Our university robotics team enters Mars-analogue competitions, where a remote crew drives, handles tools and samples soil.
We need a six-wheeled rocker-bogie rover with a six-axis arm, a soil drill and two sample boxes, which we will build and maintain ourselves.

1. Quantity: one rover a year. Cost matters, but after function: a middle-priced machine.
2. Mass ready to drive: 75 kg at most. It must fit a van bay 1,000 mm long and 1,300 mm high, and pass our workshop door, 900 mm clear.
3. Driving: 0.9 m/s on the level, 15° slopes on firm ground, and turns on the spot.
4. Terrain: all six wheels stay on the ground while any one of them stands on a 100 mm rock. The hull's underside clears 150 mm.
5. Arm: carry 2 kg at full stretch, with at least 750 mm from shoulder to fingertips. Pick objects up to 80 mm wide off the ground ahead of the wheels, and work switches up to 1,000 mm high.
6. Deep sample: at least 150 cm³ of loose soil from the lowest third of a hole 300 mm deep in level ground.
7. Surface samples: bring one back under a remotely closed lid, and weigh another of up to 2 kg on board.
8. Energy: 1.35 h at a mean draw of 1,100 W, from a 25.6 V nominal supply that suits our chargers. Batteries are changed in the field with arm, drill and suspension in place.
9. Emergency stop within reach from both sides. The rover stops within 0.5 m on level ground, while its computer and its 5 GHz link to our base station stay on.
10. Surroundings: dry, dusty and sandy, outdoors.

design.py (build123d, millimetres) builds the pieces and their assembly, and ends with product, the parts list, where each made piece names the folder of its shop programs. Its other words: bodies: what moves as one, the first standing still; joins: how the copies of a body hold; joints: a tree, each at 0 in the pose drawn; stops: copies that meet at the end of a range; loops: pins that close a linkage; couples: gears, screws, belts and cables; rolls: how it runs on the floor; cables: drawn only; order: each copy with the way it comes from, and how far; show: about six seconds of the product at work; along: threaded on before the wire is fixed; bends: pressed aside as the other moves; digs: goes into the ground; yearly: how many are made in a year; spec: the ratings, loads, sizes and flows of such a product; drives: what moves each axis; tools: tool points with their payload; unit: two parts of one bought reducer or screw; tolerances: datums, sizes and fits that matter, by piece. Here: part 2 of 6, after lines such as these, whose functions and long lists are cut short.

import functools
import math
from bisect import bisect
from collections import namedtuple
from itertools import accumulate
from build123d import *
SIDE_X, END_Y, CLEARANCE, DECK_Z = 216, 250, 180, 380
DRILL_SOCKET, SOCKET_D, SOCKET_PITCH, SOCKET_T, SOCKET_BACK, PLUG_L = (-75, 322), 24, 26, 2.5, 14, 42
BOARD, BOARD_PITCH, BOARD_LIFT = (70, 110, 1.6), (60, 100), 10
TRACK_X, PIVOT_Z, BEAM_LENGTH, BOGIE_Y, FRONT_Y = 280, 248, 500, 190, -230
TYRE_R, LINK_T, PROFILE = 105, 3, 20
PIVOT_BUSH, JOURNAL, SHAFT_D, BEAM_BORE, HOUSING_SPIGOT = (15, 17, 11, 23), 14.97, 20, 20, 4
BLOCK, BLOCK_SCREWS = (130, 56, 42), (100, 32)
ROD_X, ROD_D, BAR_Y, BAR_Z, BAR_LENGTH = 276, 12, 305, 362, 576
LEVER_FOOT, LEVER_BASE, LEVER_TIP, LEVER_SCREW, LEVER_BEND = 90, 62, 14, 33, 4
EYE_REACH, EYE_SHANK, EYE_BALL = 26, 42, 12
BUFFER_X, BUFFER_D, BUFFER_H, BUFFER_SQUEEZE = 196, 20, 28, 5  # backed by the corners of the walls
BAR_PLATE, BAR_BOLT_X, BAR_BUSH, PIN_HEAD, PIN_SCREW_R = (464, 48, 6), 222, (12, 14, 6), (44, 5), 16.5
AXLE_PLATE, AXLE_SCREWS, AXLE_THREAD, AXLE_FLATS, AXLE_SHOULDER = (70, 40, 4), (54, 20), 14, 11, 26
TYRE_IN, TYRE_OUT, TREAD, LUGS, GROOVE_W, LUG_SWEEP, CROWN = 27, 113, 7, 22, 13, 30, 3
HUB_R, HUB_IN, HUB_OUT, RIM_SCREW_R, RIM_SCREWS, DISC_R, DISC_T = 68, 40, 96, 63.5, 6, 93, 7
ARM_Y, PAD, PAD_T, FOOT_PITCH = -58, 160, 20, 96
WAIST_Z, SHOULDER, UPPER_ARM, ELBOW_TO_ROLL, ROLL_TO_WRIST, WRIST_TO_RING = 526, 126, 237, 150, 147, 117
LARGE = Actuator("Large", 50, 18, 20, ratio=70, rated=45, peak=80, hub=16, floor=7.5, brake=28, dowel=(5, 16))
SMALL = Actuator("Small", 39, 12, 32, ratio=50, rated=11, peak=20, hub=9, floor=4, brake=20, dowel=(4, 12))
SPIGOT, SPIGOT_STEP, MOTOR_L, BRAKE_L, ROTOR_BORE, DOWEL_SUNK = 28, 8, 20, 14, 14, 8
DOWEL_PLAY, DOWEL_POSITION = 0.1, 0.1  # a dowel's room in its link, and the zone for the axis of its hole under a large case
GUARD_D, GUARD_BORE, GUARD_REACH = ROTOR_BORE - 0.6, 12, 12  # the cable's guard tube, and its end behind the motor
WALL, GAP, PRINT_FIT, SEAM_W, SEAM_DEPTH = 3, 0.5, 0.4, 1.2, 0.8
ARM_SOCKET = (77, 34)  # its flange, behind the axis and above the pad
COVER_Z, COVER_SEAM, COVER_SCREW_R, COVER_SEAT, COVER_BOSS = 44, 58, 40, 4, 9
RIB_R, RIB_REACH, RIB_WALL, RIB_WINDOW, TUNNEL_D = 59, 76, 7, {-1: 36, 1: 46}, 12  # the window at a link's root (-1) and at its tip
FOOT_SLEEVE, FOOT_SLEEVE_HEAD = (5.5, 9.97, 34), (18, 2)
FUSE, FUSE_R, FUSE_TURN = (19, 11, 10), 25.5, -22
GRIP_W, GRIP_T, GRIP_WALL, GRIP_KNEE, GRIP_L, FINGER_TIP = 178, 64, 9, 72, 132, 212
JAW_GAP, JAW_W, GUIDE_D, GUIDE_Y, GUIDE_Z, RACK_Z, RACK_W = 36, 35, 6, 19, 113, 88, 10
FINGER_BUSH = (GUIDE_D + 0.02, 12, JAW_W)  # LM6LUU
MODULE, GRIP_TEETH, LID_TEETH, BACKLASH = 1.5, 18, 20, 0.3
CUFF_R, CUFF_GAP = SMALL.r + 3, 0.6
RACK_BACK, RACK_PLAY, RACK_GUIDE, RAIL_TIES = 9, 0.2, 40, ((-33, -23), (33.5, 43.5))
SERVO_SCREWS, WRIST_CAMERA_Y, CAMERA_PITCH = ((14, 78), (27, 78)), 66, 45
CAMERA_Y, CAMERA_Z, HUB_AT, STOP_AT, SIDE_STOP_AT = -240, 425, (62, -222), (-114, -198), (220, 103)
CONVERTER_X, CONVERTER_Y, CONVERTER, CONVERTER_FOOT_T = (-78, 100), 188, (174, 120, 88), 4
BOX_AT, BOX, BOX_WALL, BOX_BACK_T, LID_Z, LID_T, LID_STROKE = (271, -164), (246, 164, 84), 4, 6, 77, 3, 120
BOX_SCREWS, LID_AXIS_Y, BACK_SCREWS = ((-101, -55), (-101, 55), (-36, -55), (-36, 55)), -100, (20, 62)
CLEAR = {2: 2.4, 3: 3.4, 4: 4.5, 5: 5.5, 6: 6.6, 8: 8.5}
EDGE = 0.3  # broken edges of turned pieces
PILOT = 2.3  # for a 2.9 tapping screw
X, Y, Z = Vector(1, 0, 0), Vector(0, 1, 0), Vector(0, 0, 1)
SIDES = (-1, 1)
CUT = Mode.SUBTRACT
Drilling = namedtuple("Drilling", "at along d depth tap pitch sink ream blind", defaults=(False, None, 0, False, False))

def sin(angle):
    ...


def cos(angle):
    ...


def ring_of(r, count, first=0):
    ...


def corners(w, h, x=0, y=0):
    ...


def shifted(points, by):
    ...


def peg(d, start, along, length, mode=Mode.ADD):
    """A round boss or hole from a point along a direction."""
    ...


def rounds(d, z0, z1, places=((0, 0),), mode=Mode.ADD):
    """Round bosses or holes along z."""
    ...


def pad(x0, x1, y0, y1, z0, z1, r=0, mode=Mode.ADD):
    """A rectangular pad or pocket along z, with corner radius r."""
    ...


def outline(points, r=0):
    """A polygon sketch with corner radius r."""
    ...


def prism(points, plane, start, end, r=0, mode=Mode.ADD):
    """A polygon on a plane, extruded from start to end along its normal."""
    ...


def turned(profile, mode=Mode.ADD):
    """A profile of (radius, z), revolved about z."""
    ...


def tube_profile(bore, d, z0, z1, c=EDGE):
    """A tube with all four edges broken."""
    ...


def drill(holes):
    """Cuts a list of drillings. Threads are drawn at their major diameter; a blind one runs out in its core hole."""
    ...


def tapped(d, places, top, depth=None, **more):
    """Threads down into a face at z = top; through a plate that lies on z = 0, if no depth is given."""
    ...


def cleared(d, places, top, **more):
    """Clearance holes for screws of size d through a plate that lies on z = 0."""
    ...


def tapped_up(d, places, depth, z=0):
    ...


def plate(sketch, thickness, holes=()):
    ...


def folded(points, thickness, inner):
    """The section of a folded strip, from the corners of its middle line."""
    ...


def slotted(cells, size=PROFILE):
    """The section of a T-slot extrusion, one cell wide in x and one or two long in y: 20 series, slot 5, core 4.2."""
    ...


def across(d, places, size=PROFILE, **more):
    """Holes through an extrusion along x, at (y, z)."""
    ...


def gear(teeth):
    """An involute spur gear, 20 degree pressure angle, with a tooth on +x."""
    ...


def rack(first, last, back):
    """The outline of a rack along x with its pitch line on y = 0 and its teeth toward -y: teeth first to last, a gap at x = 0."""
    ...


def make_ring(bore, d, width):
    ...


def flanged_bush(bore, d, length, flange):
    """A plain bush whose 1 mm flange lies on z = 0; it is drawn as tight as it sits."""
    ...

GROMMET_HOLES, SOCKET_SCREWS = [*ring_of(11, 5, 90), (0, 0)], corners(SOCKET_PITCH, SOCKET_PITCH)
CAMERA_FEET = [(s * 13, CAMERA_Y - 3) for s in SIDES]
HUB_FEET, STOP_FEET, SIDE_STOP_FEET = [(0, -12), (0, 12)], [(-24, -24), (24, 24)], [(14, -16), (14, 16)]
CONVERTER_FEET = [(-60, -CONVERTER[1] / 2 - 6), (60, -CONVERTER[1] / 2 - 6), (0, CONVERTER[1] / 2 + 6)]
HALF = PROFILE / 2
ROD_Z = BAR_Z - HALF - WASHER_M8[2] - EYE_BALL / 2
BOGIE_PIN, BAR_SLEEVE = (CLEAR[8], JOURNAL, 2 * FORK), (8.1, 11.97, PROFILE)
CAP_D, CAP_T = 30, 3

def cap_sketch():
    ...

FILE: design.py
def make_pivot_cap():
    return plate(cap_sketch(), CAP_T)


def make_pivot_block():
    w, h, deep = BLOCK
    with BuildPart() as part:
        pad(-w / 2, w / 2, -h / 2, h / 2, 0, deep, 8)
        chamfer(part.edges().group_by(Axis.Z)[-1], 2)
        turned([(0, 0), (SHAFT_D / 2 + 0.7, 0), (SHAFT_D / 2 + 0.1, 0.6), (SHAFT_D / 2 + 0.1, deep), (0, deep)], CUT)
        rounds(CLEAR[5], 0, deep, corners(*BLOCK_SCREWS), CUT)
        rounds(10, 30, deep, corners(*BLOCK_SCREWS), CUT)
    return part.part


LEVER_H = ROD_Z - PIVOT_Z - PROFILE
LEVER_HOLES = cleared(4, [(s * LEVER_SCREW, -HALF) for s in SIDES], LINK_T) + [Drilling((0, 0, LEVER_H), (0, 1, 0), 8.1, LINK_T)]


def lever_sketch(low):
    """The upright of the lever from height low upward."""
    with BuildSketch() as sketch:
        half = [(LEVER_FOOT / 2, low), (LEVER_FOOT / 2, 11), (LEVER_BASE / 2, 14), (LEVER_TIP - 2, LEVER_H + LEVER_TIP)]
        Polygon(*half, *[(-x, y) for x, y in half[::-1]], align=None)
        fillet(sketch.vertices().group_by(Axis.Y)[-1], LEVER_TIP - 1)
    return sketch.sketch


def make_lever():
    """The foot lies on z = 0 and reaches out along -y from the upright's face."""
    tangent, mid = LEVER_BEND + LINK_T, LINK_T / 2
    with BuildPart() as part:
        extrude(Plane.YZ * folded([(-PROFILE, mid), (mid, mid), (mid, tangent + 1)], LINK_T, LEVER_BEND), LEVER_FOOT / 2, both=True)
        extrude(Plane.XZ * lever_sketch(tangent), LINK_T, dir=Y)
        drill(LEVER_HOLES)
    return part.part


def make_rod_end():
    """Male rod end M8: the ball's axis is z, the shank points along +x."""
    with BuildPart() as part:
        turned(tube_profile(4, 24, -4.5, 4.5, 1))
        peg(8, (8, 0, 0), X, EYE_SHANK - 8)
        Sphere(8.05, mode=CUT)
    return part.part


def make_rod_end_ball():
    with BuildPart() as part:
        Sphere(8)
        rounds(20, -EYE_BALL / 2, EYE_BALL / 2, mode=Mode.INTERSECT)
        rounds(8, -8, 8, mode=CUT)
    return part.part


ROD_LENGTH = BAR_Y - 2 * EYE_REACH
ROD_HOLES = [Drilling((0, 0, z), (0, 0, way), 8, 22, True, blind=True) for z, way in ((0, 1), (ROD_LENGTH, -1))]


def make_link_rod():
    with BuildPart() as part:
        rounds(ROD_D, 0, ROD_LENGTH)
        drill(ROD_HOLES)
    return part.part


BAR_HOLES = (across(BAR_BUSH[1], [(0, BAR_LENGTH / 2)], ream=True) + across(round(BAR_SLEEVE[1]), [(0, BAR_LENGTH / 2 + s * ROD_X) for s in SIDES], ream=True)
             + across(6.1, [(0, BAR_LENGTH / 2 + s * BAR_BOLT_X) for s in SIDES]))
BAR_PLATE_HOLES = [Drilling((x, 0, BAR_PLATE[2]), (0, 0, -1), d, BAR_PLATE[2], ream=not x) for x, d in ((-BAR_BOLT_X, 6.1), (0, BAR_BUSH[1]), (BAR_BOLT_X, 6.1))]


def make_differential_bar():
    return plate(slotted(1), BAR_LENGTH, BAR_HOLES)


def bar_plate_sketch():
    half = [(BAR_PLATE[0] / 2, -HALF), (BAR_PLATE[0] / 2, HALF), (15, BAR_PLATE[1] / 2), (-15, BAR_PLATE[1] / 2)]
    return outline(half + [(-x, -y) for x, y in half], 5)


def make_bar_plate():
    """Lies under the bar and takes its bending: with the drill pulling, each rod carries 840 N."""
    return plate(bar_plate_sketch(), BAR_PLATE[2], BAR_PLATE_HOLES)


def make_bar_bush():
    return flanged_bush(*BAR_BUSH, 20)


PIN_D, PIN_THREAD, PIN_RELIEF, PIN_TIP = BAR_BUSH[0] - 0.03, 14, 6.2, 1
PIN_LENGTH = DECK_Z - (BAR_Z - HALF - BAR_PLATE[2] - 1)
PIN_HOLES = cleared(5, ring_of(PIN_SCREW_R, 4, 45), PIN_HEAD[1])


def make_bar_pin():
    """Its flange lies on the deck, z = 0; the bar hangs on the washer and nut at its M8 end."""
    end = -PIN_LENGTH - PIN_THREAD
    with BuildPart() as part:
        turned([(0, PIN_HEAD[1]), (PIN_HEAD[0] / 2, PIN_HEAD[1]), (PIN_HEAD[0] / 2, 0), (PIN_D / 2, 0), (PIN_D / 2, EDGE - PIN_LENGTH), (PIN_D / 2 - EDGE, -PIN_LENGTH),
                (PIN_RELIEF / 2, -PIN_LENGTH), (PIN_RELIEF / 2, -PIN_LENGTH - 2), (4, -PIN_LENGTH - 2), (4, end + PIN_TIP), (4 - PIN_TIP, end), (0, end)])
        drill(PIN_HOLES)
    return part.part


def make_buffer():
    with BuildPart() as part:
        rounds(BUFFER_D, 0, BUFFER_H)
        rounds(5, -8, 0)
    return part.part


# ======== Wheel

def axle_plate_sketch():
    with BuildSketch() as slot:
        Circle(AXLE_THREAD / 2 + 0.15)
        Rectangle(AXLE_FLATS + 0.3, 20, mode=Mode.INTERSECT)
    with BuildSketch() as sketch:
        RectangleRounded(*AXLE_PLATE[:2], 8)
        add(slot.sketch, mode=CUT)
    return sketch.sketch


AXLE_PLATE_HOLES = tapped(4, corners(*AXLE_SCREWS), AXLE_PLATE[2])


def make_axle_plate():
    return plate(axle_plate_sketch(), AXLE_PLATE[2], AXLE_PLATE_HOLES)


def make_axle_spacer():
    with BuildPart() as part:
        turned(tube_profile(16.3, 42, 0, AXLE_SHOULDER - AXLE_PLATE[2], 0.8))
    return part.part


TYRE_BORE, BARB, BARB_Z, SKIRT_Z, SKIRT_T, SKIRT_SLITS = HUB_R - 0.3, 0.6, TYRE_OUT - 12, TYRE_OUT - 16, 1.4, 18  # the bore is stretched over the hub
SPOKES, SPOKE_R, SPOKE_T, POCKET_R, SIDEWALL_T, CORE_DRAFT = 44, (HUB_R + 3, DISC_R - 2), 2.6, 2, 3, 0.5
RIM_SLEEVE, RIM_SLEEVE_HEAD, RIM_SQUEEZE = (4.3, 6, 4), (10, 1), 0.4
DISH_R, DISH_Z, TYRE_MID = 50, TYRE_IN + 10, (TYRE_IN + TYRE_OUT) / 2
CHEVRON = [(-LUG_SWEEP / 2, TYRE_IN - 1), (LUG_SWEEP / 2, TYRE_MID), (-LUG_SWEEP / 2, TYRE_OUT + 1)]
LUG_DRAFT = 25  # the flanks lean, so that soil falls out of the grooves


def make_tyre():
    """Airless, on spokes that the cover hides."""
    floor = TYRE_R - TREAD
    with BuildSketch(Plane.XZ) as carcass:
        with BuildLine():
            Polyline((TYRE_R - CROWN, TYRE_OUT), (TYRE_BORE + 0.8, TYRE_OUT), (TYRE_BORE, TYRE_OUT - 0.8), (TYRE_BORE, BARB_Z), (TYRE_BORE + BARB + 0.2, BARB_Z - BARB - 0.2),
                     (TYRE_BORE + BARB + 0.2, SKIRT_Z), (TYRE_BORE, SKIRT_Z - 1), (TYRE_BORE, HUB_IN), (24, HUB_IN), (24, DISH_Z), (DISH_R - 2, DISH_Z), (DISH_R, TYRE_IN), (TYRE_R - CROWN, TYRE_IN))
            ThreePointArc((TYRE_R - CROWN, TYRE_IN), (TYRE_R, TYRE_MID), (TYRE_R - CROWN, TYRE_OUT))
        make_face()
    with BuildSketch(Plane.XZ) as tread:
        with BuildLine():
            Polyline((floor - CROWN, TYRE_IN - 2), (TYRE_R + 5, TYRE_IN - 2), (TYRE_R + 5, TYRE_OUT + 2), (floor - CROWN, TYRE_OUT + 2))
            ThreePointArc((floor - CROWN, TYRE_IN - 2), (floor, TYRE_MID), (floor - CROWN, TYRE_OUT + 2))
        make_face()
    flanks = [(r, GROOVE_W / 2 + (r - TYRE_R + CROWN) * sin(LUG_DRAFT) / cos(LUG_DRAFT)) for r in (floor - 2 * CROWN, TYRE_R + 1)]
    with BuildPart() as groove:
        add(Rot(0, 0, 180) * revolve(tread.sketch, Axis.Z, mode=Mode.PRIVATE))
        loft([(Plane.YZ.offset(r) * outline(shifted(CHEVRON, (-half, 0)) + shifted(CHEVRON[::-1], (half, 0)))).face() for r, half in flanks], ruled=True, mode=Mode.INTERSECT)
    side = [(r, r * sin(180 / SPOKES) - SPOKE_T / 2) for r in SPOKE_R]
    with BuildPart() as pocket:
        extrude(Pos(0, 0, TYRE_OUT) * outline(side + [(r, -y) for r, y in side[::-1]], POCKET_R), TYRE_OUT - TYRE_IN - SIDEWALL_T, dir=-Z, taper=CORE_DRAFT)
    with BuildPart() as part:
        revolve(carcass.sketch, Axis.Z)
        add([Rot(0, 0, 360 * k / count) * cutter.part for cutter, count in ((groove, LUGS), (pocket, SPOKES)) for k in range(count)], mode=CUT)
        for z in (TYRE_IN, TYRE_OUT - 3):
            rounds(2.5, z, z + 3, ring_of(DISC_R + 4, LUGS // 2), CUT)
        rounds(RIM_SLEEVE[1], TYRE_IN, HUB_IN, ring_of(RIM_SCREW_R, RIM_SCREWS), CUT)
        rounds(RIM_SLEEVE_HEAD[0] + 0.5, TYRE_IN, HUB_IN - RIM_SLEEVE[2] - RIM_SQUEEZE, ring_of(RIM_SCREW_R, RIM_SCREWS), CUT)
    return part.part


def make_rim_sleeve():
    """Stands on the hub, z = 0, and takes a rim screw's preload; its head squeezes the tyre's flange by a tenth."""
    (bore, d, length), (head, thick) = RIM_SLEEVE, RIM_SLEEVE_HEAD
    with BuildPart() as part:
        turned([(bore / 2, 0), (d / 2, 0), (d / 2, length), (head / 2, length), (head / 2, length + thick), (bore / 2, length + thick)])
    return part.part

def make_wheel_cover():
    """Its slit skirt snaps into a groove in the tyre's bore."""
    r, face, wall = TYRE_BORE - 0.2, TYRE_OUT + DISC_T, 2.5
    with BuildPart() as part:
        turned([(0, face - wall), (r - SKIRT_T, face - wall), (r - SKIRT_T, SKIRT_Z), (r - 0.2, SKIRT_Z), (TYRE_BORE + BARB, BARB_Z - 1.2), (TYRE_BORE + BARB, BARB_Z - BARB), (r, BARB_Z + 0.2),
                (r, TYRE_OUT), (SPOKE_R[0], TYRE_OUT), (SPOKE_R[0], face - wall), (DISC_R - wall, face - wall), (DISC_R - wall, TYRE_OUT + 0.5), (DISC_R, TYRE_OUT + 0.5),
                (DISC_R, face - 1.5), (DISC_R - 1.5, face), (0, face)])
        with PolarLocations(r, SKIRT_SLITS), Locations((0, 0, (SKIRT_Z + TYRE_OUT) / 2)):
            Box(6, 12, TYRE_OUT - SKIRT_Z, mode=CUT)
    return part.part


# The bought hub motor: 27 teeth, 30 magnets, two sealed bearings
STACK, STATOR_R, YOKE_R, MOTOR_TEETH, MAGNETS, HUB_BORE = (56, 80), 53, 36, 27, 30, 59
HUB_BEARING, HUB_BEARING_Z = (20, 37, 9), (HUB_IN + 2, HUB_OUT - 12)
RIM_THREADS = tapped_up(4, ring_of(RIM_SCREW_R, RIM_SCREWS), 12, HUB_IN + 4)


def make_hub_axle():
    """The nut draws its 16 mm shoulder against the steel plate; its flats take the torque."""
    inner, outer = HUB_BEARING_Z[0] + HUB_BEARING[2], HUB_BEARING_Z[1]
    with BuildPart() as part:
        turned([(3.75, -9), (AXLE_THREAD / 2, -9), (AXLE_THREAD / 2, AXLE_PLATE[2]), (8, AXLE_PLATE[2]), (8, AXLE_SHOULDER), (10, AXLE_SHOULDER), (10, inner), (12, inner), (12, outer),
                (10, outer), (10, outer + 8), (0, outer + 8), (0, STACK[0]), (3.75, STACK[0])])
        for s in SIDES:
            pad(s * (AXLE_FLATS / 2 + 2) - 2, s * (AXLE_FLATS / 2 + 2) + 2, -8, 8, -9, AXLE_PLATE[2], mode=CUT)
        peg(6, (0, 0, STACK[0] - 3), X, 13, CUT)
    return part.part


def make_hub_stator():
    with BuildSketch(Plane.XY.offset(STACK[0])) as sheet:
        Circle(YOKE_R)
        Circle(YOKE_R - 6, mode=CUT)
        with PolarLocations((YOKE_R + STATOR_R) / 2 - 1, MOTOR_TEETH):
            Rectangle(STATOR_R - YOKE_R, 4)
        with PolarLocations(STATOR_R - 1.2, MOTOR_TEETH):
            Rectangle(2, 9.5)
    with BuildPart() as part:
        extrude(sheet.sketch, STACK[1] - STACK[0])
        rounds(32, STACK[0] + 4, STACK[1] - 4)
        with PolarLocations(22, 3, 60), Locations((0, 0, sum(STACK) / 2)):
            Box(18, 9, 6)
        rounds(24, *STACK, mode=CUT)
    return part.part


def make_hub_winding():
    with BuildPart() as part:
        with PolarLocations(43.4, MOTOR_TEETH), Locations((0, 0, sum(STACK) / 2)):
            Box(14, 8, STACK[1] - STACK[0] + 7)
            Box(14, 4, STACK[1] - STACK[0], mode=CUT)
        add(Pos(0, 0, STACK[0] - 3) * make_ring(66, 76, 2))
    return part.part


def make_hall_board():
    with BuildPart() as part:
        revolve(Plane.XZ * outline([(38, STACK[0] - 5.1), (52, STACK[0] - 5.1), (52, STACK[0] - 3.5), (38, STACK[0] - 3.5)]), Axis.Z, 100)
    return part.part


def make_hub_shell():
    seat, r = HUB_BEARING_Z[1], HUB_BEARING[1] / 2
    with BuildPart() as part:
        turned([(HUB_BORE, HUB_IN + 4), (HUB_R, HUB_IN + 4), (HUB_R, HUB_OUT - 2), (HUB_R - 2, HUB_OUT), (0, HUB_OUT), (0, seat + 10), (r - 3, seat + 10), (r - 3, seat + 9),
                (r, seat + 9), (r, seat), (r + 4, seat), (r + 6, HUB_OUT - 3), (HUB_BORE, HUB_OUT - 3)])
        drill(RIM_THREADS)
    return part.part


def make_hub_magnets():
    with BuildPart() as part:
        add(Pos(0, 0, STACK[0]) * make_ring(2 * HUB_BORE - 5, 2 * HUB_BORE, STACK[1] - STACK[0]))
        with PolarLocations(STATOR_R + 2.4, MAGNETS), Locations((0, 0, sum(STACK) / 2)):
            Box(3, 10, STACK[1] - STACK[0])
    return part.part


def make_hub_cover():
    seat, r = HUB_BEARING_Z[0], HUB_BEARING[1] / 2
    with BuildPart() as part:
        turned([(r - 3, HUB_IN), (HUB_R, HUB_IN), (HUB_R, HUB_IN + 4), (HUB_BORE, HUB_IN + 4), (HUB_BORE, HUB_IN + 6), (HUB_BORE - 3, HUB_IN + 6), (HUB_BORE - 3, HUB_IN + 3),
                (r + 6, HUB_IN + 3), (r + 4, seat + 9), (r, seat + 9), (r, seat), (r - 3, seat)])
        rounds(CLEAR[4], HUB_IN, HUB_IN + 4, ring_of(RIM_SCREW_R, RIM_SCREWS), CUT)
    return part.part


# ======== Arm: sculpted bodies

def section(x, y0, y1, z0, z1, n):
    """The outline across X at x. n: 2 an ellipse, 3 full."""
    y, z, edges = (y0 + y1) / 2, (z0 + z1) / 2, []
    turns = [k * math.pi / 400 for k in range(401)]
    for high in (z1 - z, z0 - z):
        fine = [Vector(x, y + (y1 - y) * math.copysign(abs(math.cos(t)) ** (2 / n), math.cos(t)), z + high * (abs(math.sin(t)) ** (2 / n) if 0 < k < 400 else 0)) for k, t in enumerate(turns)]
        run = [0, *accumulate((b - a).length for a, b in zip(fine, fine[1:]))]
        spots = [(bisect(run, s := run[-1] * k / 12) - 1, s) for k in range(1, 12)]
        points = [fine[0], *(fine[i] + (fine[i + 1] - fine[i]) * ((s - run[i]) / (run[i + 1] - run[i])) for i, s in spots), fine[-1]]
        ways = [Vector(0, 0, math.copysign(run[-1] / 12, way * high)) for way in (1, -1)]
        edges.append(Edge.make_spline(points, ways, parameters=list(range(13)), scale=False))
    return Wire(edges)


def pebble(row, way):
    """Rows that close a link round the joint axis on which the given row lies, from the tip inward."""
    x, y0, y1, z0, z1, n = row
    r, z = (y1 - y0) / 2, (z0 + z1) / 2
    rows = []
    for f in (0.12, 0.2, 0.3, 0.4, 0.5, 0.6, 0.7, 0.8, 0.87, 0.93, 0.97, 0.99):
        out = math.sqrt(1 - f * f)
        thick = (z1 - z) * (1 - out ** n) ** (1 / n)
        rows.append((x + way * r * out, -r * f, r * f, z - thick, z + thick, 2 + (n - 2) * f))
    return rows


def even(rows):
    """Rows at even steps, on curves that pass through the given ones and never overshoot them."""
    steps = [math.hypot(b[0] - a[0], max(abs(v - u) for u, v in zip(a[1:5], b[1:5]))) for a, b in zip(rows, rows[1:])]
    rates = [[(v - u) / h for u, v in zip(a, b)] for a, b, h in zip(rows, rows[1:], steps)]
    slopes = [rates[0], *([2 * p * q / (p + q) if p * q > 0 else 0 for p, q in zip(a, b)] for a, b in zip(rates, rates[1:])), rates[-1]]
    out, count = [], min(max(round(sum(steps) / 13), 20), 40)
    for i in range(count):
        s, k = i * sum(steps) / (count - 1), 0
        while k < len(steps) - 1 and s > steps[k]:
            s, k = s - steps[k], k + 1
        t, h = s / steps[k], steps[k]
        out.append([(1 + 2 * t) * (1 - t) ** 2 * a + t * (1 - t) ** 2 * h * p + t * t * (3 - 2 * t) * b + t * t * (t - 1) * h * q
                    for a, b, p, q in zip(rows[k], rows[k + 1], slopes[k], slopes[k + 1])])
    return out


def body(rows, heads, wall=0):
    """A smooth solid through rows (x, y0, y1, z0, z1, n); heads says which of its ends is closed round a joint. With wall: the room inside."""
    if wall:
        slope = lambda k, i: (rows[k + 1][i] - rows[k - 1][i]) / (rows[k + 1][0] - rows[k - 1][0]) if 0 < k < len(rows) - 1 else 0
        rows = [(r[0], *(r[i] + wall * math.hypot(1, slope(k, i)) * (1 if i % 2 else -1) for i in range(1, 5)), r[5]) for k, r in enumerate(rows)]
    rows = (pebble(rows[0], -1) if heads[0] else []) + rows + (pebble(rows[-1], 1)[::-1] if heads[1] else [])
    return Solid.make_loft([section(*row) for row in even(rows)])


SHOULDER_ROWS = [(GAP, -50, 50, -50, 50, 2), (28, -50, 50, -50, 50, 2), (44, -46, 46, -52, 43, 2), (58, -42, 42, -56, 22, 2.2), (74, -42, 42, -60, -2, 2.6),
                 (100, -50, 50, -62, -14, 3), (SHOULDER, -53, 53, -62, -14, 3)]
UPPER_ARM_ROWS = [(0, -53, 53, 8, 62, 3), (26, -44, 62, 6, 62, 3), (54, -16, 84, -10, 60, 2.6), (80, 2, 100, -36, 55, 2.2), (105, 7, 105, -48, 50, 2), (135, 5, 102, -50, 47, 2),
                  (160, -3, 88, -54, 30, 2.2), (185, -31, 63, -59, -3, 2.6), (211, -49, 54, -62, -14, 3), (UPPER_ARM, -53, 53, -62, -14, 3)]
ELBOW_ROWS = [(0, -53, 53, 8, 62, 3), (26, -50, 50, 7, 62, 3), (52, -42, 43, 0, 60, 2.6), (70, -41, 43, -28, 56, 2.2), (90, -46, 48, -46, 52, 2), (110, -50, 50, -50, 50, 2),
              (ELBOW_TO_ROLL - LARGE.ring, -50, 50, -50, 50, 2)]
FOREARM_ROWS = [(GAP, -50, 50, -50, 50, 2), (22, -49, 49, -49, 49, 2), (55, -40, 40, -46, 42, 2), (82, -35, 35, -48, 37, 2.1), (100, -33, 33, -52, 24, 2.3), (116, -34, 34, -54, -6, 2.7),
                (132, -39, 39, -54, -22, 3), (ROLL_TO_WRIST, -42, 42, -54, -22, 3)]
WRIST_ROWS = [(0, -42, 42, 22, 54, 3), (15, -39, 39, 22, 54, 3), (32, -33, 33, 6, 54, 2.7), (48, -33, 33, -24, 50, 2.3), (64, -38, 38, -38, 43, 2), (82, -39, 39, -39, 39, 2),
              (WRIST_TO_RING - SMALL.ring, -39, 39, -39, 39, 2)]


# An actuator's frame has z = 0 on the face of its orange ring, and +z toward its output

def pitch_frame(x, size):
    return Plane((x, 0, size.face), x_dir=X, z_dir=Z)


def roll_frame(x):
    return Plane((x, 0, 0), x_dir=Y, z_dir=X)


def disc(frame, r, z0, z1, at=(0, 0)):
    return frame * Solid.make_cylinder(r, z1 - z0, Plane((*at, z0)))


def drilled(frame, d, places, z, way, depth, **more):
    """Holes along a frame's z (way 1) or against it (-1)."""
    return [Drilling(tuple(frame.from_local_coords((x, y, z))), tuple(frame.z_dir * way), d, depth, **more) for x, y in places]


def radial(frame, d, r, z, angles, depth, **more):
    """Holes that go inward from radius r."""
    ways = [frame.x_dir * cos(a) + frame.y_dir * sin(a) for a in angles]
    return [Drilling(tuple(frame.origin + frame.z_dir * z + way * r), tuple(-way), d, depth, **more) for way in ways]


def cutters(holes):
    return [Solid.make_cylinder(h.d / 2, h.depth, Plane(h.at, z_dir=h.along)) for h in holes]


def case_screws(size):
    return ring_of(size.r - 12.5, 4, 45)


def case_dowels(size):
    return ring_of(size.r - 12.5, 4, 75)


def hub_screws(size):
    return ring_of(size.r - 22, 4)


def hub_dowels(size):
    return ring_of(size.r - 19, 4, 45)


# A seat is screwed along its axis and doweled, or, where no key reaches inside, screwed from the side through close holes
SEAT_T, ROLL_FLOOR, SIDE_SINK, SIDE_HOLE, HUB_SIDE_Z = 8, 4, 3, 4.1, 8.5
CASE_SIDE, HUB_SIDE = (0, 90, 180, 270), [22.5 + 45 * k for k in range(8)]


def case_holes(frame, size, sideways):
    """What the jig reams in the seat of an actuator's case."""
    if sideways:
        return radial(frame, SIDE_HOLE, size.r - SIDE_SINK, -size.ring - SPIGOT / 2, CASE_SIDE, SPIGOT_STEP - SIDE_SINK + 0.5, ream=True)
    return drilled(frame, size.dowel[0] + DOWEL_PLAY, case_dowels(size), -size.ring - SPIGOT, -1, SEAT_T + 1, ream=True)


def hub_holes(frame, size, sideways):
    """What the jig reams in the seat of an actuator's output hub."""
    if sideways:
        return radial(frame, SIDE_HOLE, size.r - SIDE_SINK, HUB_SIDE_Z, HUB_SIDE, 12 - SIDE_SINK + 0.5, ream=True)
    return drilled(frame, size.dowel[0] + DOWEL_PLAY, hub_dowels(size), size.hub, 1, size.floor + 0.5, ream=True)


def case_seat(frame, size, sideways):
    """The holes that take an actuator's case: its spigot's bore with a lead-in, the way for its brake, and its screws and dowels."""
    r, mouth = size.r - SPIGOT_STEP + PRINT_FIT / 2, -size.ring
    floor = mouth - SPIGOT
    tools = [disc(frame, r, floor - sideways, mouth), frame * Solid.make_cone(r, r + 0.8, 0.8, Plane((0, 0, mouth - 0.8))), *cutters(case_holes(frame, size, sideways))]
    if sideways:
        return tools + cutters(radial(frame, 8.2, size.r + 3, mouth - SPIGOT / 2, CASE_SIDE, 3 + SIDE_SINK))
    return tools + [disc(frame, size.brake + 1, floor - SEAT_T - 1, floor), *cutters(drilled(frame, CLEAR[4], case_screws(size), floor, -1, SEAT_T + 1))]


def hub_seat(frame, size, sideways):
    """The holes that take an actuator's output hub, its screws and dowels, and its cable."""
    r = size.r - 12 + PRINT_FIT / 2
    tools = [disc(frame, r, 0, size.hub), disc(frame, size.r - 28, size.hub, size.hub + size.floor + 1), frame * Solid.make_cone(r + 0.8, r, 0.8, Plane((0, 0, GAP))),
             *cutters(hub_holes(frame, size, sideways))]
    if sideways:
        return tools + cutters(radial(frame, 8.2, size.r + 3, HUB_SIDE_Z, HUB_SIDE, 3 + SIDE_SINK))
    return tools + cutters(drilled(frame, CLEAR[4], hub_screws(size), size.hub, 1, size.floor + 1))


def end_frame(kind, x, size):
    return pitch_frame(x, size) if kind == "pitch" else roll_frame(x)


def link_holes(name):
    rows, start, end = LINKS[name]
    return hub_holes(end_frame(*start), start[2], start[0] == "roll") + case_holes(end_frame(*end), end[2], end[0] == "roll")


def cover_screws(x, tip):
    """Three screws round a joint at x, one of them at the link's tip (-1 or 1)."""
    return shifted(ring_of(COVER_SCREW_R, 3, 90 - 90 * tip), (x, 0))


@functools.cache
def hollow_link(name):
    """A link's shell with its seats, before the covers are cut from it. Each end is (kind, x, actuator)."""
    rows, start, end = LINKS[name]
    heads = (start[0] == "pitch", end[0] == "pitch")
    with BuildPart() as room:
        add(body(rows, heads, WALL))
    with BuildPart() as skin:
        add(body(rows, heads))
    outside, inside, bores, holes = [], [], [], []
    kind, x, size = start
    if kind == "pitch":  # screwed onto the output of the joint before
        frame = pitch_frame(x, size)
        outside.append(disc(frame, size.r + 5, -120, GAP))
        inside += [disc(frame, size.r + 5 + WALL, -120, GAP + WALL), disc(frame, size.r - 7, 0, size.hub + size.floor)]
        holes += hub_seat(frame, size, False)
        if size is LARGE:
            inside += [disc(Plane.XY, COVER_BOSS / 2, 0, 70, p) for p in cover_screws(x, -1)]
        else:
            holes += [disc(frame, 3.8, size.hub + size.floor, 40, p) for p in hub_screws(size)] + [disc(frame, 2.5, size.hub + size.floor + 0.5, 40, p) for p in ring_of(size.r - 10.5, 8, 22.5)]
    else:
        inside.append(disc(roll_frame(x), 60, -1, size.hub + ROLL_FLOOR))
        holes += hub_seat(roll_frame(x), size, True)
    kind, x, size = end
    floor = -size.ring - SPIGOT - SEAT_T
    if kind == "pitch":  # carries the case of the next joint in a barrel
        frame, deep = pitch_frame(x, size), -size.face - 34
        outside.append(disc(frame, size.r + 5, -size.ring, 60))
        inside.append(disc(frame, size.r + 5 + WALL, floor, 60))
        bores.append(disc(frame, size.r - 4.5, deep - 4, floor))
        holes += case_seat(frame, size, False)
    else:
        inside.append(disc(roll_frame(x), 60, floor + SEAT_T, 1))
        holes += case_seat(roll_frame(x), size, True)
    hollow = room.part
    for tool in inside:
        hollow = hollow - tool
    with BuildPart() as part:
        add(skin.part)
        for tool in outside:
            add(tool, mode=CUT)
        if kind == "pitch":
            add(disc(frame, size.r, deep, -size.ring))
            hollow = hollow + bores[0]
            if size is LARGE:
                hollow = hollow - [disc(Plane.XY, COVER_BOSS / 2, -70, 0, p) for p in cover_screws(x, 1)]
            else:
                holes += [disc(frame, 3.8, -100, floor, p) for p in case_screws(size)]
                holes += [disc(frame, 2.5, -100, deep - 5, p) for p in ring_of(size.r - 10.5, 4) + ring_of(13, 4, 45)]
        add(hollow, mode=CUT)
        for tool in holes:
            add(tool, mode=CUT)
    return part.part


LINKS = {"Shoulder": (SHOULDER_ROWS, ("roll", 0, LARGE), ("pitch", SHOULDER, LARGE)),
         "Upper arm": (UPPER_ARM_ROWS, ("pitch", 0, LARGE), ("pitch", UPPER_ARM, LARGE)),
         "Elbow": (ELBOW_ROWS, ("pitch", 0, LARGE), ("roll", ELBOW_TO_ROLL, LARGE)),
         "Forearm": (FOREARM_ROWS, ("roll", 0, LARGE), ("pitch", ROLL_TO_WRIST, SMALL)),
         "Wrist": (WRIST_ROWS, ("pitch", 0, SMALL), ("roll", WRIST_TO_RING, SMALL))}
# Each cover: its link, the place of its joint, and the end of the link on which it lies
COVERS = {"Shoulder cover": ("Shoulder", SHOULDER, 1), "Upper arm root cover": ("Upper arm", 0, -1),
          "Upper arm tip cover": ("Upper arm", UPPER_ARM, 1), "Elbow cover": ("Elbow", 0, -1)}


def cover_zone(x, tip, seam):
    """All that lies beyond a cover's parting plane, up to its seam across the neck."""
    x0, x1 = sorted((x + tip * 70, x - tip * seam))
    return Solid.make_box(x1 - x0, 240, 40, Plane((x0, -120, COVER_Z if tip < 0 else -COVER_Z - 40)))


# Where the cable passes the rib under each cover, on its way to the link's tip
TUNNELS = {"Shoulder cover": ((62, 0, -41), (84, 0, -45.6)), "Upper arm root cover": ((36, 20, 49), (58, 34, 41)),
           "Upper arm tip cover": ((172, 12, -38), (194, 0, -45.6)), "Elbow cover": ((33, -13, 48), (66, -6, 42))}


def neck_rib(cover):
    """A cover carries nothing, so a solid half ring round the joint closes the link's section under it and runs out into a thicker wall.
    The rated 2 kg then bend the three links by 6 mm at full stretch, and the waist's rated torque stresses them to 11 MPa."""
    link, x, tip = COVERS[cover]
    rows, start, end = LINKS[link]
    heads, frame, (a, b) = (start[0] == "pitch", end[0] == "pitch"), pitch_frame(x, LARGE), map(Vector, TUNNELS[cover])
    reach = Solid.make_box(RIB_REACH, 240, 160, Plane((min(x, x - tip * RIB_REACH), -120, -80)))
    into_wall = (body(rows, heads, WALL - 1) & reach) - cover_zone(x, tip, COVER_SEAM + 0.4)
    under_cover = body(rows, heads, WALL + GAP) & reach & cover_zone(x, tip, COVER_SEAM + 0.4)
    rooms = [body(rows, heads, RIB_WALL) - disc(frame, RIB_R, -100, 100), disc(frame, RIB_WINDOW[tip], -100, 100)]
    if tip < 0:
        rooms += [disc(frame, LARGE.r + 6, -100, GAP + 1), disc(frame, LARGE.r - 9, 0, LARGE.hub + LARGE.floor - 1)]
        rooms += [disc(Plane.XY, COVER_BOSS / 2 + GAP, COVER_Z, 70, p) for p in cover_screws(x, tip)]
    else:
        rooms.append(disc(frame, LARGE.r + 7, 1 - LARGE.ring - SPIGOT - SEAT_T, 100))
    with BuildPart() as part:
        add([into_wall, under_cover])
        for room in rooms:
            add(room, mode=CUT)
        peg(TUNNEL_D, a - (b - a) * 0.3, b - a, 1.6 * (b - a).length, CUT)
    return part.part


def slab(x, y=0, lean=0):
    """A thin slice across a link, turned about z."""
    return Pos(x, y) * Rot(0, 0, lean) * Solid.make_box(SEAM_W, 150, 150, Plane((-SEAM_W / 2, -75, -75)))


SEAMS = {"Shoulder": [slab(26)], "Upper arm": [slab(105, 55), slab(68, 46, 38)], "Elbow": [slab(108)], "Wrist": [slab(80)],
         "Forearm": [slab(84), Pos(46, 20) * Rot(-90, 0, 0) * make_ring(34, 34 + 2 * SEAM_W, 40)]}
BARREL_SEAM, BARREL_ARC = 12, 250


def link_shell(name):
    rows, start, (kind, x, size) = LINKS[name]
    shell, under_skin = hollow_link(name), body(rows, (start[0] == "pitch", kind == "pitch"), SEAM_DEPTH)
    grooves = [seam - under_skin for seam in SEAMS[name]]
    covers = [(x, tip, neck_rib(cover)) for cover, (link, x, tip) in COVERS.items() if link == name]
    with BuildPart() as part:
        add(shell)
        for groove in grooves:
            add(groove, mode=CUT)
        if kind == "pitch":
            groove = outline(shifted([(-SEAM_DEPTH, 0), (1, 0), (1, SEAM_W), (-SEAM_DEPTH, SEAM_W)], (size.r, size.face - size.ring - BARREL_SEAM)))
            revolve(Pos(x, 0) * Rot(0, 0, -BARREL_ARC / 2) * (Plane.XZ * groove), Axis((x, 0, 0), Z), BARREL_ARC, mode=CUT)
        for x, tip, rib in covers:
            add(cover_zone(x, tip, COVER_SEAM + 0.4), mode=CUT)
            add(rib)
            for p in cover_screws(x, tip):
                peg(PILOT, (*p, -tip * COVER_Z), Z * tip, 10, CUT)
    return part.part


def link_cover(name):
    link, x, tip = COVERS[name]
    shell = hollow_link(link)
    with BuildPart() as part:
        add(shell)
        add(cover_zone(x, tip, COVER_SEAM), mode=Mode.INTERSECT)
        for p in cover_screws(x, tip):
            peg(3.3, (*p, -tip * COVER_Z), Z * -tip, COVER_SEAT, CUT)
            peg(6.4, (*p, -tip * (COVER_Z + COVER_SEAT)), Z * -tip, 25, CUT)
    return part.part


def make_shoulder_shell():
    return link_shell("Shoulder")


def make_upper_arm_shell():
    shell, pocket = link_shell("Upper arm"), (150, 40)
    boss = disc(Plane.XY, 6, 24, 60, pocket) & body(UPPER_ARM_ROWS, (True, True), WALL - 1)
    with BuildPart() as part:
        add([shell, boss])
        rounds(7, 27, 60, [pocket], CUT)
    return part.part


def make_elbow_shell():
    shell = link_shell("Elbow")
    with BuildPart() as part:
        add(shell)
        rounds(12, -45.5, -38, [(96, 8)])
        rounds(7, -55, -41, [(96, 8)], CUT)
    return part.part


def make_forearm_shell():
    return link_shell("Forearm")


def make_wrist_shell():
    return link_shell("Wrist")


def make_shoulder_cover():
    return link_cover("Shoulder cover")


def make_upper_arm_root_cover():
    return link_cover("Upper arm root cover")


def make_upper_arm_tip_cover():
    return link_cover("Upper arm tip cover")


def make_elbow_cover():
    return link_cover("Elbow cover")


BASE_H, FOOT_T = WAIST_Z - LARGE.ring - DECK_Z - PAD_T, 10
BASE_FRAME = Plane.XY.offset(BASE_H + LARGE.ring)
BASE_FEET = corners(FOOT_PITCH, FOOT_PITCH)
BASE_HOLES = case_holes(BASE_FRAME, LARGE, False) + drilled(Plane.XY, round(FOOT_SLEEVE[1]), BASE_FEET, 0, 1, FOOT_T, ream=True)


def make_arm_base():
    """The waist actuator is screwed from below onto a ledge; the arm's socket sits in a box at the back."""
    flare = [(78, FOOT_T), (72, 27), (58, 46), (53, 66), (LARGE.r, BASE_H)]
    seat, (back, high) = BASE_H - SPIGOT - SEAT_T, ARM_SOCKET
    with BuildSketch(Plane.XZ) as wall:
        with BuildLine():
            Spline(*flare)
            Polyline(flare[-1], (0, BASE_H), (0, seat), (LARGE.r - WALL, seat))
            Spline((LARGE.r - WALL, seat), (49.5, 58), (54.5, 44), (68, 25), (73, FOOT_T))
            Polyline((73, FOOT_T), (56, FOOT_T), (56, 0), (78, 0), flare[0])
        make_face()
    with BuildPart() as pockets:
        turned([(0, 0), (76, 0), (76, FOOT_T), (70, 26), (56, 45), (52, 56), (0, 56)])
        rounds(FOOT_SLEEVE_HEAD[0] + 2 * WALL, 0, 60, BASE_FEET, Mode.INTERSECT)
    with BuildPart() as part:
        revolve(wall.sketch, Axis.Z)
        add(pockets.part)
        prism([(back, high - 19), (back, high + 19), (52, high + 19), (52, high + 14), (back - 10, high - 19)], Plane.YZ, -19, 19)
        peg(SOCKET_D + PRINT_FIT, (0, back, high), -Y, 30, CUT)
        for x, z in SOCKET_SCREWS:
            peg(PILOT, (x, back, high + z), -Y, 9, CUT)
        rounds(round(FOOT_SLEEVE[1]), 0, FOOT_T, BASE_FEET, CUT)
        with BuildSketch(Plane.XY.offset(FOOT_T)), PolarLocations(math.hypot(*BASE_FEET[0]) + 10, 4, 45):
            SlotCenterToCenter(20, FOOT_SLEEVE_HEAD[0] + 0.6)
        extrude(amount=BASE_H, mode=CUT)
        for tool in case_seat(BASE_FRAME, LARGE, False):
            add(tool, mode=CUT)
    return part.part


def make_arm_pad():
    with BuildPart() as part:
        pad(-PAD / 2, PAD / 2, -PAD / 2, PAD / 2, 0, PAD_T, 14)
        rounds(round(FOOT_SLEEVE[1]) + PRINT_FIT, 0, PAD_T, BASE_FEET, CUT)
    return part.part


def make_foot_sleeve():
    """A hollow dowel through the arm's base and pad into the deck; its head lies on z = 0. Each bolt is drawn to 2 kN, 11 MPa under the head, which the plastics
    bear for good: friction then holds 108 N m of the waist's 80, and the dowels alone would take these with 3 MPa."""
    (bore, d, length), (head, thick) = FOOT_SLEEVE, FOOT_SLEEVE_HEAD
    with BuildPart() as part:
        turned([(bore / 2 + EDGE, -length), (d / 2 - 2 * EDGE, -length), (d / 2, 2 * EDGE - length), (d / 2, 0), (head / 2, 0), (head / 2, thick), (bore / 2 + EDGE, thick),
                (bore / 2, thick - EDGE), (bore / 2, EDGE - length)])
    return part.part


def make_arm_fuse():
    """Its two leads leave along x."""
    l, w, h = FUSE
    with BuildPart() as part:
        pad(-l / 2, l / 2, -w / 2, w / 2, 0, h - 2, 1.5)
        pad(-5.5, 5.5, -2, 2, h - 2, h)
    return part.part


# ======== Arm: the bought strain wave actuators. Only their rings show

def case_threads(size):
    z = -size.ring - SPIGOT
    return tapped_up(4, case_screws(size), 10, z) + radial(Plane.XY, 4, size.r - SPIGOT_STEP, z + SPIGOT / 2, CASE_SIDE, 8, tap=True)


def hub_threads(size):
    return tapped(4, hub_screws(size), size.hub, 10) + (radial(Plane.XY, 4, size.r - 12, HUB_SIDE_Z, HUB_SIDE, 9, tap=True) if size is LARGE else [])


def make_gear_case(size):
    """The circular spline, with the outer race of the output bearing; its spigot houses the motor."""
    r, w, spigot, back = size.r, size.ring, size.r - SPIGOT_STEP, -size.ring - SPIGOT
    with BuildPart() as part:
        turned([(r - 8, 0), (r - 0.6, 0), (r, -0.6), (r, -w), (spigot, -w), (spigot, back + 0.6), (spigot - 0.6, back), (r - 17, back), (r - 17, back + MOTOR_L),
                (9, back + MOTOR_L), (9, -w - 6), (r - 16, -w - 6), (r - 16, -10), (r - 8, -10)])
        drill(case_threads(size) + drilled(Plane.XY, size.dowel[0] - 0.03, case_dowels(size), back, 1, DOWEL_SUNK))
    return part.part


def make_output_bearing(size):
    with BuildPart() as part:
        turned(tube_profile(2 * size.r - 28, 2 * size.r - 16, -10, 0, 0.8))
    return part.part


def make_flexspline(size):
    """The thin cup with the output hub, and the guard tube that keeps the cable off the spinning rotor."""
    r, w, bore, end = size.r, size.ring, GUARD_BORE / 2, -size.ring - SPIGOT - GUARD_REACH
    with BuildPart() as part:
        turned([(11, size.hub), (r - 12.6, size.hub), (r - 12, size.hub - 0.6), (r - 12, 0.2), (r - 14.05, 0.2), (r - 14.05, -9.8), (r - 16.2, -9.8), (r - 16.2, -w - 5), (r - 17.4, -w - 5),
                (r - 17.4, -6), (GUARD_D / 2, -6), (GUARD_D / 2, end), (bore, end), (bore, 0)])
        drill(hub_threads(size) + drilled(Plane.XY, size.dowel[0] - 0.03, hub_dowels(size), size.hub, -1, DOWEL_SUNK))
    return part.part


def air_gap(size):
    return 0.6 * (size.r - 17)


BRAKE_DISC = (8.5, 10)  # its two faces, behind the motor


def make_rotor(size):
    """Wave generator, hollow shaft, magnet drum and brake disc."""
    r, w, drum, bore, shaft, back = size.r - 17.6, size.ring, air_gap(size) - 0.4, ROTOR_BORE / 2, 8.95, -size.ring - SPIGOT
    near, far = (back - z for z in BRAKE_DISC)
    with BuildPart() as part:
        turned([(bore, -w), (r, -w), (r, -w - 5.8), (shaft, -w - 5.8), (shaft, back + MOTOR_L - 0.2), (drum, back + MOTOR_L - 0.2), (drum, back + 0.5), (shaft, back + 0.5),
                (shaft, near), (size.brake - 4, near), (size.brake - 4, far), (bore, far)])
    return part.part


def make_stator(size):
    r, back = size.r - 17, -size.ring - SPIGOT
    with BuildPart() as part:
        rounds(2 * r, back, back + MOTOR_L)
        rounds(2 * air_gap(size), back, back + MOTOR_L, mode=CUT)
        with PolarLocations((air_gap(size) + r) / 2 - 2, 12), Locations((0, 0, back + MOTOR_L / 2)):
            Box(r - air_gap(size) - 1, 2.5, MOTOR_L, mode=CUT)
    return part.part


def make_brake(size):
    """Springs clamp the rotor's disc between armature and end plate unless the coil is fed."""
    r, top = size.brake, -size.ring - SPIGOT
    near, far = top - BRAKE_DISC[0] + 0.1, top - BRAKE_DISC[1] - 0.1
    with BuildPart() as part:
        turned([(10.5, top), (r, top), (r, top - BRAKE_L), (10.5, top - BRAKE_L), (10.5, far), (r - 3, far), (r - 3, near), (10.5, near)])
    return part.part


def socket_z(size):
    return -size.ring - SPIGOT - BRAKE_L - BOARD[2] - 4


def make_joint_board(size):
    """Driver and encoder board. Its sockets take 8 x 6 plugs, which pass the guard tube: the way in from -x, the way on from the axis."""
    r, top, z = size.brake, -size.ring - SPIGOT - BRAKE_L, socket_z(size)
    with BuildPart() as part:
        rounds(2 * r, top - BOARD[2], top)
        rounds(21, top - BOARD[2], top, mode=CUT)
        for s in SIDES:
            pad(s * (r - 4.5) - 3.5, s * (r - 4.5) + 3.5, -5, 5, z - 4, z + 4)
        with PolarLocations(r - 5, 4, 45), Locations((0, 0, z + 3)):
            Box(6, 6, 2)
    return part.part


def make_cable_band(size):
    """A strap round an actuator's ring or the gripper's cuff, with its lock toward +y; toward +x the outer cables snap into two open saddles."""
    low, high = 1 - size.ring, 11 - size.ring
    with BuildPart() as part:
        rounds(2 * size.r + 6, low, high)
        pad(size.r, size.r + 15, -12, 12, low, high, 3)
        pad(-5, 5, size.r, size.r + 6, low, high, 1)
        rounds(2 * size.r, -size.ring, 0, mode=CUT)
        for s in SIDES:
            rounds(8, low, high, [(size.r + 8.5, s * 5)], CUT)
            pad(size.r + 8.5, size.r + 16, s * 5 - 2.2, s * 5 + 2.2, low, high, mode=CUT)
    return part.part


# ======== Gripper and cameras

GRIP_IN, GRIP_TOP, GRIP_PLATE = GRIP_W / 2 - GRIP_WALL, 38, 8
HORN, HORN_SCREWS, HORN_SEAT = (20, 4), ring_of(7, 4, 45), 6.5
SERVO_TOP, SERVO_Y, GUIDE_LENGTH = RACK_Z - HORN[1] - 0.5, 12.5, GRIP_W - 3
CHEEK_SCREWS, CHEEK_HOLES, CHEEK_COVER_T = ((-11, 78), (11, 78), (0, 91)), ((0, 80), (11, 91), (-11, 96)), 5
GRIP_HOLES = drilled(Plane.XY, SMALL.dowel[0] + DOWEL_PLAY, hub_dowels(SMALL), 0, 1, GRIP_PLATE, ream=True)

def make_gripper_frame():
    """Its cuff reaches back over the last joint's ring and carries the wrist band, so that band and cables turn with it. At the mesh a guide backs each rack,
    and two ties keep the rails from spreading."""
    cuff, bore, guide, top = GAP - SMALL.hub - SMALL.ring, SMALL.r + CUFF_GAP, MODULE * GRIP_TEETH / 2 + RACK_BACK + RACK_PLAY, RACK_Z + RACK_W
    half = [(GRIP_TOP, -4), (GRIP_TOP, 2), (GRIP_W / 2, GRIP_KNEE - 6), (GRIP_W / 2, GRIP_L), (GRIP_IN, GRIP_L), (GRIP_IN, GRIP_KNEE - 2), (GRIP_TOP - 8, GRIP_PLATE)]
    with BuildPart() as part:
        prism(half + [(-x, z) for x, z in half[::-1]], Plane.XZ, -GRIP_T / 2, GRIP_T / 2)
        for s in SIDES:
            y0, y1 = sorted((s * GRIP_T / 2, s * (GRIP_T / 2 - 9)))
            pad(-GRIP_IN, GRIP_IN, y0, y1, GRIP_KNEE - 2, SERVO_TOP)
            back = [(guide, GRIP_KNEE - 2), (guide, top - 1), (guide + 1, top), (GRIP_T / 2 - 3, top), (GRIP_T / 2, top - 3), (GRIP_T / 2, GRIP_KNEE - 2)]
            prism([(s * y, z) for y, z in back], Plane.YZ, -RACK_GUIDE / 2, RACK_GUIDE / 2)
        for x0, x1 in RAIL_TIES:
            pad(x0, x1, -GRIP_T / 2, GRIP_T / 2, GRIP_KNEE - 2, SERVO_TOP)
        turned([(0, 2), (CUFF_R - 2, 2), (CUFF_R, 0), (CUFF_R, cuff), (bore + 0.8, cuff), (bore, cuff + 0.8), (bore, -4), (0, -4)])
        pad(GRIP_W / 2, GRIP_W / 2 + CHEEK_COVER_T, SEAM_DEPTH - GRIP_T / 2, GRIP_T / 2 - SEAM_DEPTH, GRIP_KNEE, GRIP_L)
        for d, places in ((6.4, [*CHEEK_SCREWS, *[(s * GUIDE_Y, GUIDE_Z) for s in SIDES]]), (4, CHEEK_HOLES)):
            for y, z in places:
                peg(d, (GRIP_W / 2, y, z), X, CHEEK_COVER_T, CUT)
        pad(8, 33, -GRIP_T / 2, -SERVO_Y, GRIP_KNEE - 2, SERVO_TOP)
        pad(-34, 34, 0, WRIST_CAMERA_Y + 13, -4, GRIP_PLATE, 5)
        rounds(2 * SMALL.r - 24 + PRINT_FIT, -4, 0, mode=CUT)
        rounds(CLEAR[4], 0, GRIP_PLATE, hub_screws(SMALL), CUT)
        rounds(12, 0, GRIP_PLATE, mode=CUT)
        drill(GRIP_HOLES)
        cameras = [(s * CAMERA_PITCH / 2, WRIST_CAMERA_Y) for s in SIDES]
        rounds(CLEAR[3], -4, GRIP_PLATE, cameras, CUT)
        rounds(6.4, -4, GRIP_PLATE - 5, cameras, CUT)
        for x, z in SERVO_SCREWS:
            peg(CLEAR[3], (x, -GRIP_T / 2, z), Y, GRIP_T / 2, CUT)
        for s in SIDES:
            peg(GUIDE_D + 0.3, (-GRIP_W / 2, s * GUIDE_Y, GUIDE_Z), X, GUIDE_LENGTH, CUT)
            peg(CLEAR[3], (GRIP_W / 2, s * GUIDE_Y, GUIDE_Z), -X, GRIP_WALL, CUT)
            for d, places in ((PILOT, CHEEK_SCREWS), (4, CHEEK_HOLES)):
                for y, z in places:
                    peg(d, (s * GRIP_W / 2, y, z), X * -s, GRIP_WALL, CUT)
            x0, x1 = sorted((s * GRIP_IN, s * (GRIP_W / 2 + CHEEK_COVER_T)))
            pad(x0, x1, 10, 22, 98, 104, mode=CUT)
            pad(s * GRIP_W / 2 - SEAM_DEPTH, s * GRIP_W / 2 + SEAM_DEPTH, -GRIP_T, GRIP_T, GRIP_KNEE - 3, GRIP_KNEE - 3 + SEAM_W, mode=CUT)
    return part.part


JAW_X, JAW_Y, JAW_ROOT, TENON, TENON_Z = (JAW_GAP / 2, JAW_GAP / 2 + JAW_W), 27, GRIP_L, 14, GUIDE_Z + 6
JAW_PAD = (2, 44, 46)
JAW_SCREWS, FINGER_SCREWS = ([(sum(JAW_X) / 2 + s * 8, z) for s in SIDES] for z in ((TENON_Z + JAW_ROOT) / 2, GUIDE_Z - 9.5))


def make_finger():
    """The slide on +x as it stands, with its rack on +y and a fork for the jaw. Its two ball bushings are bonded in while they sit on the rods."""
    top, pitch_line = RACK_Z + RACK_W + 2, MODULE * GRIP_TEETH / 2
    with BuildPart() as part:
        pad(*JAW_X, -JAW_Y, JAW_Y, top, JAW_ROOT)
        pad(*JAW_X, -TENON - PRINT_FIT / 2, TENON + PRINT_FIT / 2, TENON_Z - 0.3, JAW_ROOT, mode=CUT)
        prism(shifted(rack(-8, 6, RACK_BACK), (0, pitch_line)), Plane.XY, RACK_Z, RACK_Z + RACK_W)
        pad(*JAW_X, pitch_line + 2.5, pitch_line + RACK_BACK, RACK_Z, top)
        for s in SIDES:
            peg(FINGER_BUSH[1] + PRINT_FIT / 2, (JAW_X[0], s * GUIDE_Y, GUIDE_Z), X, JAW_W, CUT)
        for x, z in JAW_SCREWS:
            peg(3.2, (x, -JAW_Y, z), Y, 2 * JAW_Y, CUT)
        for x, z in FINGER_SCREWS:
            peg(PILOT, (x, -JAW_Y, z), Y, 2 * JAW_Y, CUT)
    return part.part


def make_jaw():
    x0, x1 = JAW_X
    half = [(TENON, TENON_Z), (TENON, JAW_ROOT), (JAW_Y - 6, JAW_ROOT), (JAW_Y - 6, JAW_ROOT + 14), (JAW_Y + 3, JAW_ROOT + 24), (JAW_Y + 3, FINGER_TIP - 30), (JAW_Y - 4, FINGER_TIP)]
    with BuildPart() as part:
        prism([(x0, TENON_Z), (x1, TENON_Z), (x1, JAW_ROOT + 14), (x1 + 6, JAW_ROOT + 24), (x1 + 6, FINGER_TIP - 36), (x0 + 6, FINGER_TIP), (x0, FINGER_TIP)], Plane.XZ, -GRIP_T, GRIP_T)
        prism(half + [(-y, z) for y, z in half[::-1]], Plane.YZ, 0, GRIP_W, mode=Mode.INTERSECT)
        pad(x0, x0 + JAW_PAD[0], -GRIP_T, GRIP_T, FINGER_TIP - JAW_PAD[2] - 1, FINGER_TIP, mode=CUT)
        for x, z in JAW_SCREWS:
            peg(PILOT, (x, -TENON, z), Y, 2 * TENON, CUT)
    return part.part


def make_jaw_pad():
    with BuildPart() as part:
        pad(JAW_X[0], JAW_X[0] + JAW_PAD[0], -JAW_PAD[1] / 2, JAW_PAD[1] / 2, FINGER_TIP - JAW_PAD[2], FINGER_TIP)
    return part.part


def d_shaft(d, z0, z1, mode=Mode.ADD):
    """A shaft or bore with one flat, toward +x."""
    with BuildSketch(Plane.XY.offset(z0)) as sketch:
        Circle(d / 2)
        with Locations((d - 0.5, 0)):
            Rectangle(d, d, mode=CUT)
    extrude(sketch.sketch, z1 - z0, mode=mode)


def make_gripper_pinion():
    """Screwed to the servo's horn."""
    with BuildPart() as part:
        extrude(gear(GRIP_TEETH), RACK_W)
        rounds(6.3, 0, 3, mode=CUT)
        rounds(CLEAR[3], 0, RACK_W, HORN_SCREWS, CUT)
        rounds(6.2, HORN_SEAT, RACK_W, HORN_SCREWS, CUT)
    return part.part


def make_lid_pinion():
    with BuildPart() as part:
        extrude(gear(LID_TEETH), RACK_W)
        d_shaft(5.15, 0, RACK_W - 3, CUT)
        rounds(CLEAR[2], 0, RACK_W, mode=CUT)
    return part.part


SERVO_THREADS = [Drilling((x, -SERVO_Y, z), (0, 1, 0), 3, 7, True) for x, z in SERVO_SCREWS]


def make_gripper_servo():
    with BuildPart() as part:
        pad(-12, 33, -SERVO_Y, SERVO_Y, SERVO_TOP - 35, SERVO_TOP, 2)
        rounds(10.2, SERVO_TOP - 8, SERVO_TOP, mode=CUT)
        drill(SERVO_THREADS)
    return part.part


HORN_THREADS = tapped(3, HORN_SCREWS, 0, HORN[1])


def make_gripper_servo_horn():
    """z = 0 is where the pinion seats."""
    with BuildPart() as part:
        rounds(10, SERVO_TOP - RACK_Z - 7.9, 0)
        rounds(HORN[0], -HORN[1], 0)
        rounds(6, 0, 2)
        drill(HORN_THREADS)
    return part.part


def make_lid_servo_shaft():
    with BuildPart() as part:
        rounds(9, -7.9, 0)
        d_shaft(5, 0, RACK_W - 3)
        rounds(2, -1, RACK_W - 3, mode=CUT)
    return part.part


def shaft_taps(d, length, depth=14):
    return tapped_up(d, [(0, 0)], depth) + tapped(d, [(0, 0)], length, depth)


def make_shaft(d, length, tap):
    with BuildPart() as part:
        turned([(0, 0), (d / 2 - 0.5, 0), (d / 2, 0.5), (d / 2, length - 0.5), (d / 2 - 0.5, length), (0, length)])
        drill(shaft_taps(tap, length))
    return part.part


CAMERA_THREADS = tapped_up(3, [(s * CAMERA_PITCH / 2, 0) for s in SIDES], 4)


def make_depth_camera():
    """Its back lies on z = 0."""
    with BuildPart() as part:
        pad(-45, 45, -12.5, 12.5, 0, 25, 12)
        fillet(part.edges().group_by(Axis.Z)[0], 3)
        pad(-42, 42, -9.5, 9.5, 23, 25, 9, CUT)
        with Locations((0, 12.5, 8)), GridLocations(4, 0, 15, 1):
            Box(1.6, 2, 7, mode=CUT)
        drill(CAMERA_THREADS)
    return part.part


def make_camera_glass():
    with BuildPart() as part:
        pad(-42, 42, -9.5, 9.5, 23, 24.8, 9)
        rounds(10, 24, 25, [(-32, 0), (-17, 0), (4, 0), (32, 0)], CUT)
    return part.part


def make_camera_bracket():
    """The origin is on the deck, under the camera's back."""
    high = CAMERA_Z - DECK_Z
    with BuildPart() as part:
        pad(-27, 27, -10, 5, 0, 4)
        pad(-27, 27, 0, 5, 0, high + 6)
        for s in SIDES:
            prism([(0, 0), (-18, 0), (-18, 5), (-8, high - 13), (0, high - 13)], Plane.YZ, s * 24.5 - 2.5, s * 24.5 + 2.5)
            peg(CLEAR[3], (s * CAMERA_PITCH / 2, 0, high), Y, 6, CUT)
        feet = shifted(CAMERA_FEET, (0, -CAMERA_Y))
        rounds(CLEAR[4], 0, 4, feet, CUT)
        rounds(8.4, 4, high + 6, feet, CUT)
    return part.part


# ======== Stop buttons, converters and hub

def make_stop_box():
    with BuildPart() as part:
        pad(-34, 34, -34, 34, 0, 48, 5)
        drill(tapped_up(4, STOP_FEET, 10))
    return part.part


def make_stop_box_lid():
    with BuildPart() as part:
        pad(-35, 35, -35, 35, 48, 72, 5)
        fillet(part.edges().group_by(Axis.Z)[-1], 2)
    return part.part


def make_stop_button():
    """A 40 mm stop button for the 22.3 mm hole."""
    with BuildPart() as part:
        turned([(0, 0), (15, 0), (15, 13), (17, 14), (17, 19), (20, 21), (20, 27), (18, 29), (0, 30)])
    return part.part


def make_side_stop_box():
    with BuildPart() as part:
        turned([(0, 0), (30, 0), (30, 62), (28, 64), (0, 64)])
        drill(tapped_up(4, SIDE_STOP_FEET, 10))
        for z, d in ((12, 8), (50, 11)):
            peg(d, (30, 0, z), -X, 4, CUT)
    return part.part


def make_side_stop_ring():
    with BuildPart() as part:
        turned([(0, 64), (24, 64), (24, 66), (18, 67), (18, 70), (0, 70)])
    return part.part


def make_converter():
    w, l, h = CONVERTER
    with BuildPart() as part:
        pad(2 - w / 2, w / 2 - 2, 2 - l / 2, l / 2 - 2, 0, 40, 3)
        with Locations((0, 0, 14)), GridLocations(w - 4, 10, 2, 10):
            Box(16, 5, 20, mode=CUT)
        for x, y in CONVERTER_FEET:
            pad(x - 9, x + 9, y - 9, y + 9, 0, CONVERTER_FOOT_T, 3)
        rounds(CLEAR[4], 0, CONVERTER_FOOT_T, CONVERTER_FEET, CUT)
    return part.part


def make_converter_lid():
    w, l, h = CONVERTER
    with BuildPart() as part:
        pad(-w / 2, w / 2, -l / 2, l / 2, 40, 48, 8)
        with BuildSketch(Plane.XY.offset(48)):
            RectangleRounded(w - 3, l - 3, 9)
        extrude(amount=h - 48, taper=6)
        fillet(part.edges().group_by(Axis.Z)[-1], 4)
        for x, y in corners(w, l - 24):
            inward = X * math.copysign(1, -x)
            peg(5.5, Vector(x, y, 44) - inward, inward, 1)
    return part.part


def make_usb_hub():
    with BuildPart() as part:
        pad(-26, 26, -22, 22, 0, 32, 3)
        pad(-22, 22, -23, -21, 20, 25, mode=CUT)
        drill(tapped_up(4, HUB_FEET, 10))
    return part.part


# ======== White sample box, about the middle of its floor

LID_PITCH_Z = LID_Z - 4
LID_AXIS = (0, LID_AXIS_Y, LID_PITCH_Z - MODULE * LID_TEETH / 2)
LID_SERVO_X, LID_SERVO_SCREWS = RACK_W / 2 + 3, [(RACK_W / 2 + 14, LID_AXIS[2] + z) for z in (-22, 10)]
BACK_SCREW_AT, FRONT_SCREW_AT = [(s * (BOX[0] / 2 - 4), z) for s in SIDES for z in BACK_SCREWS], (-108, 20)
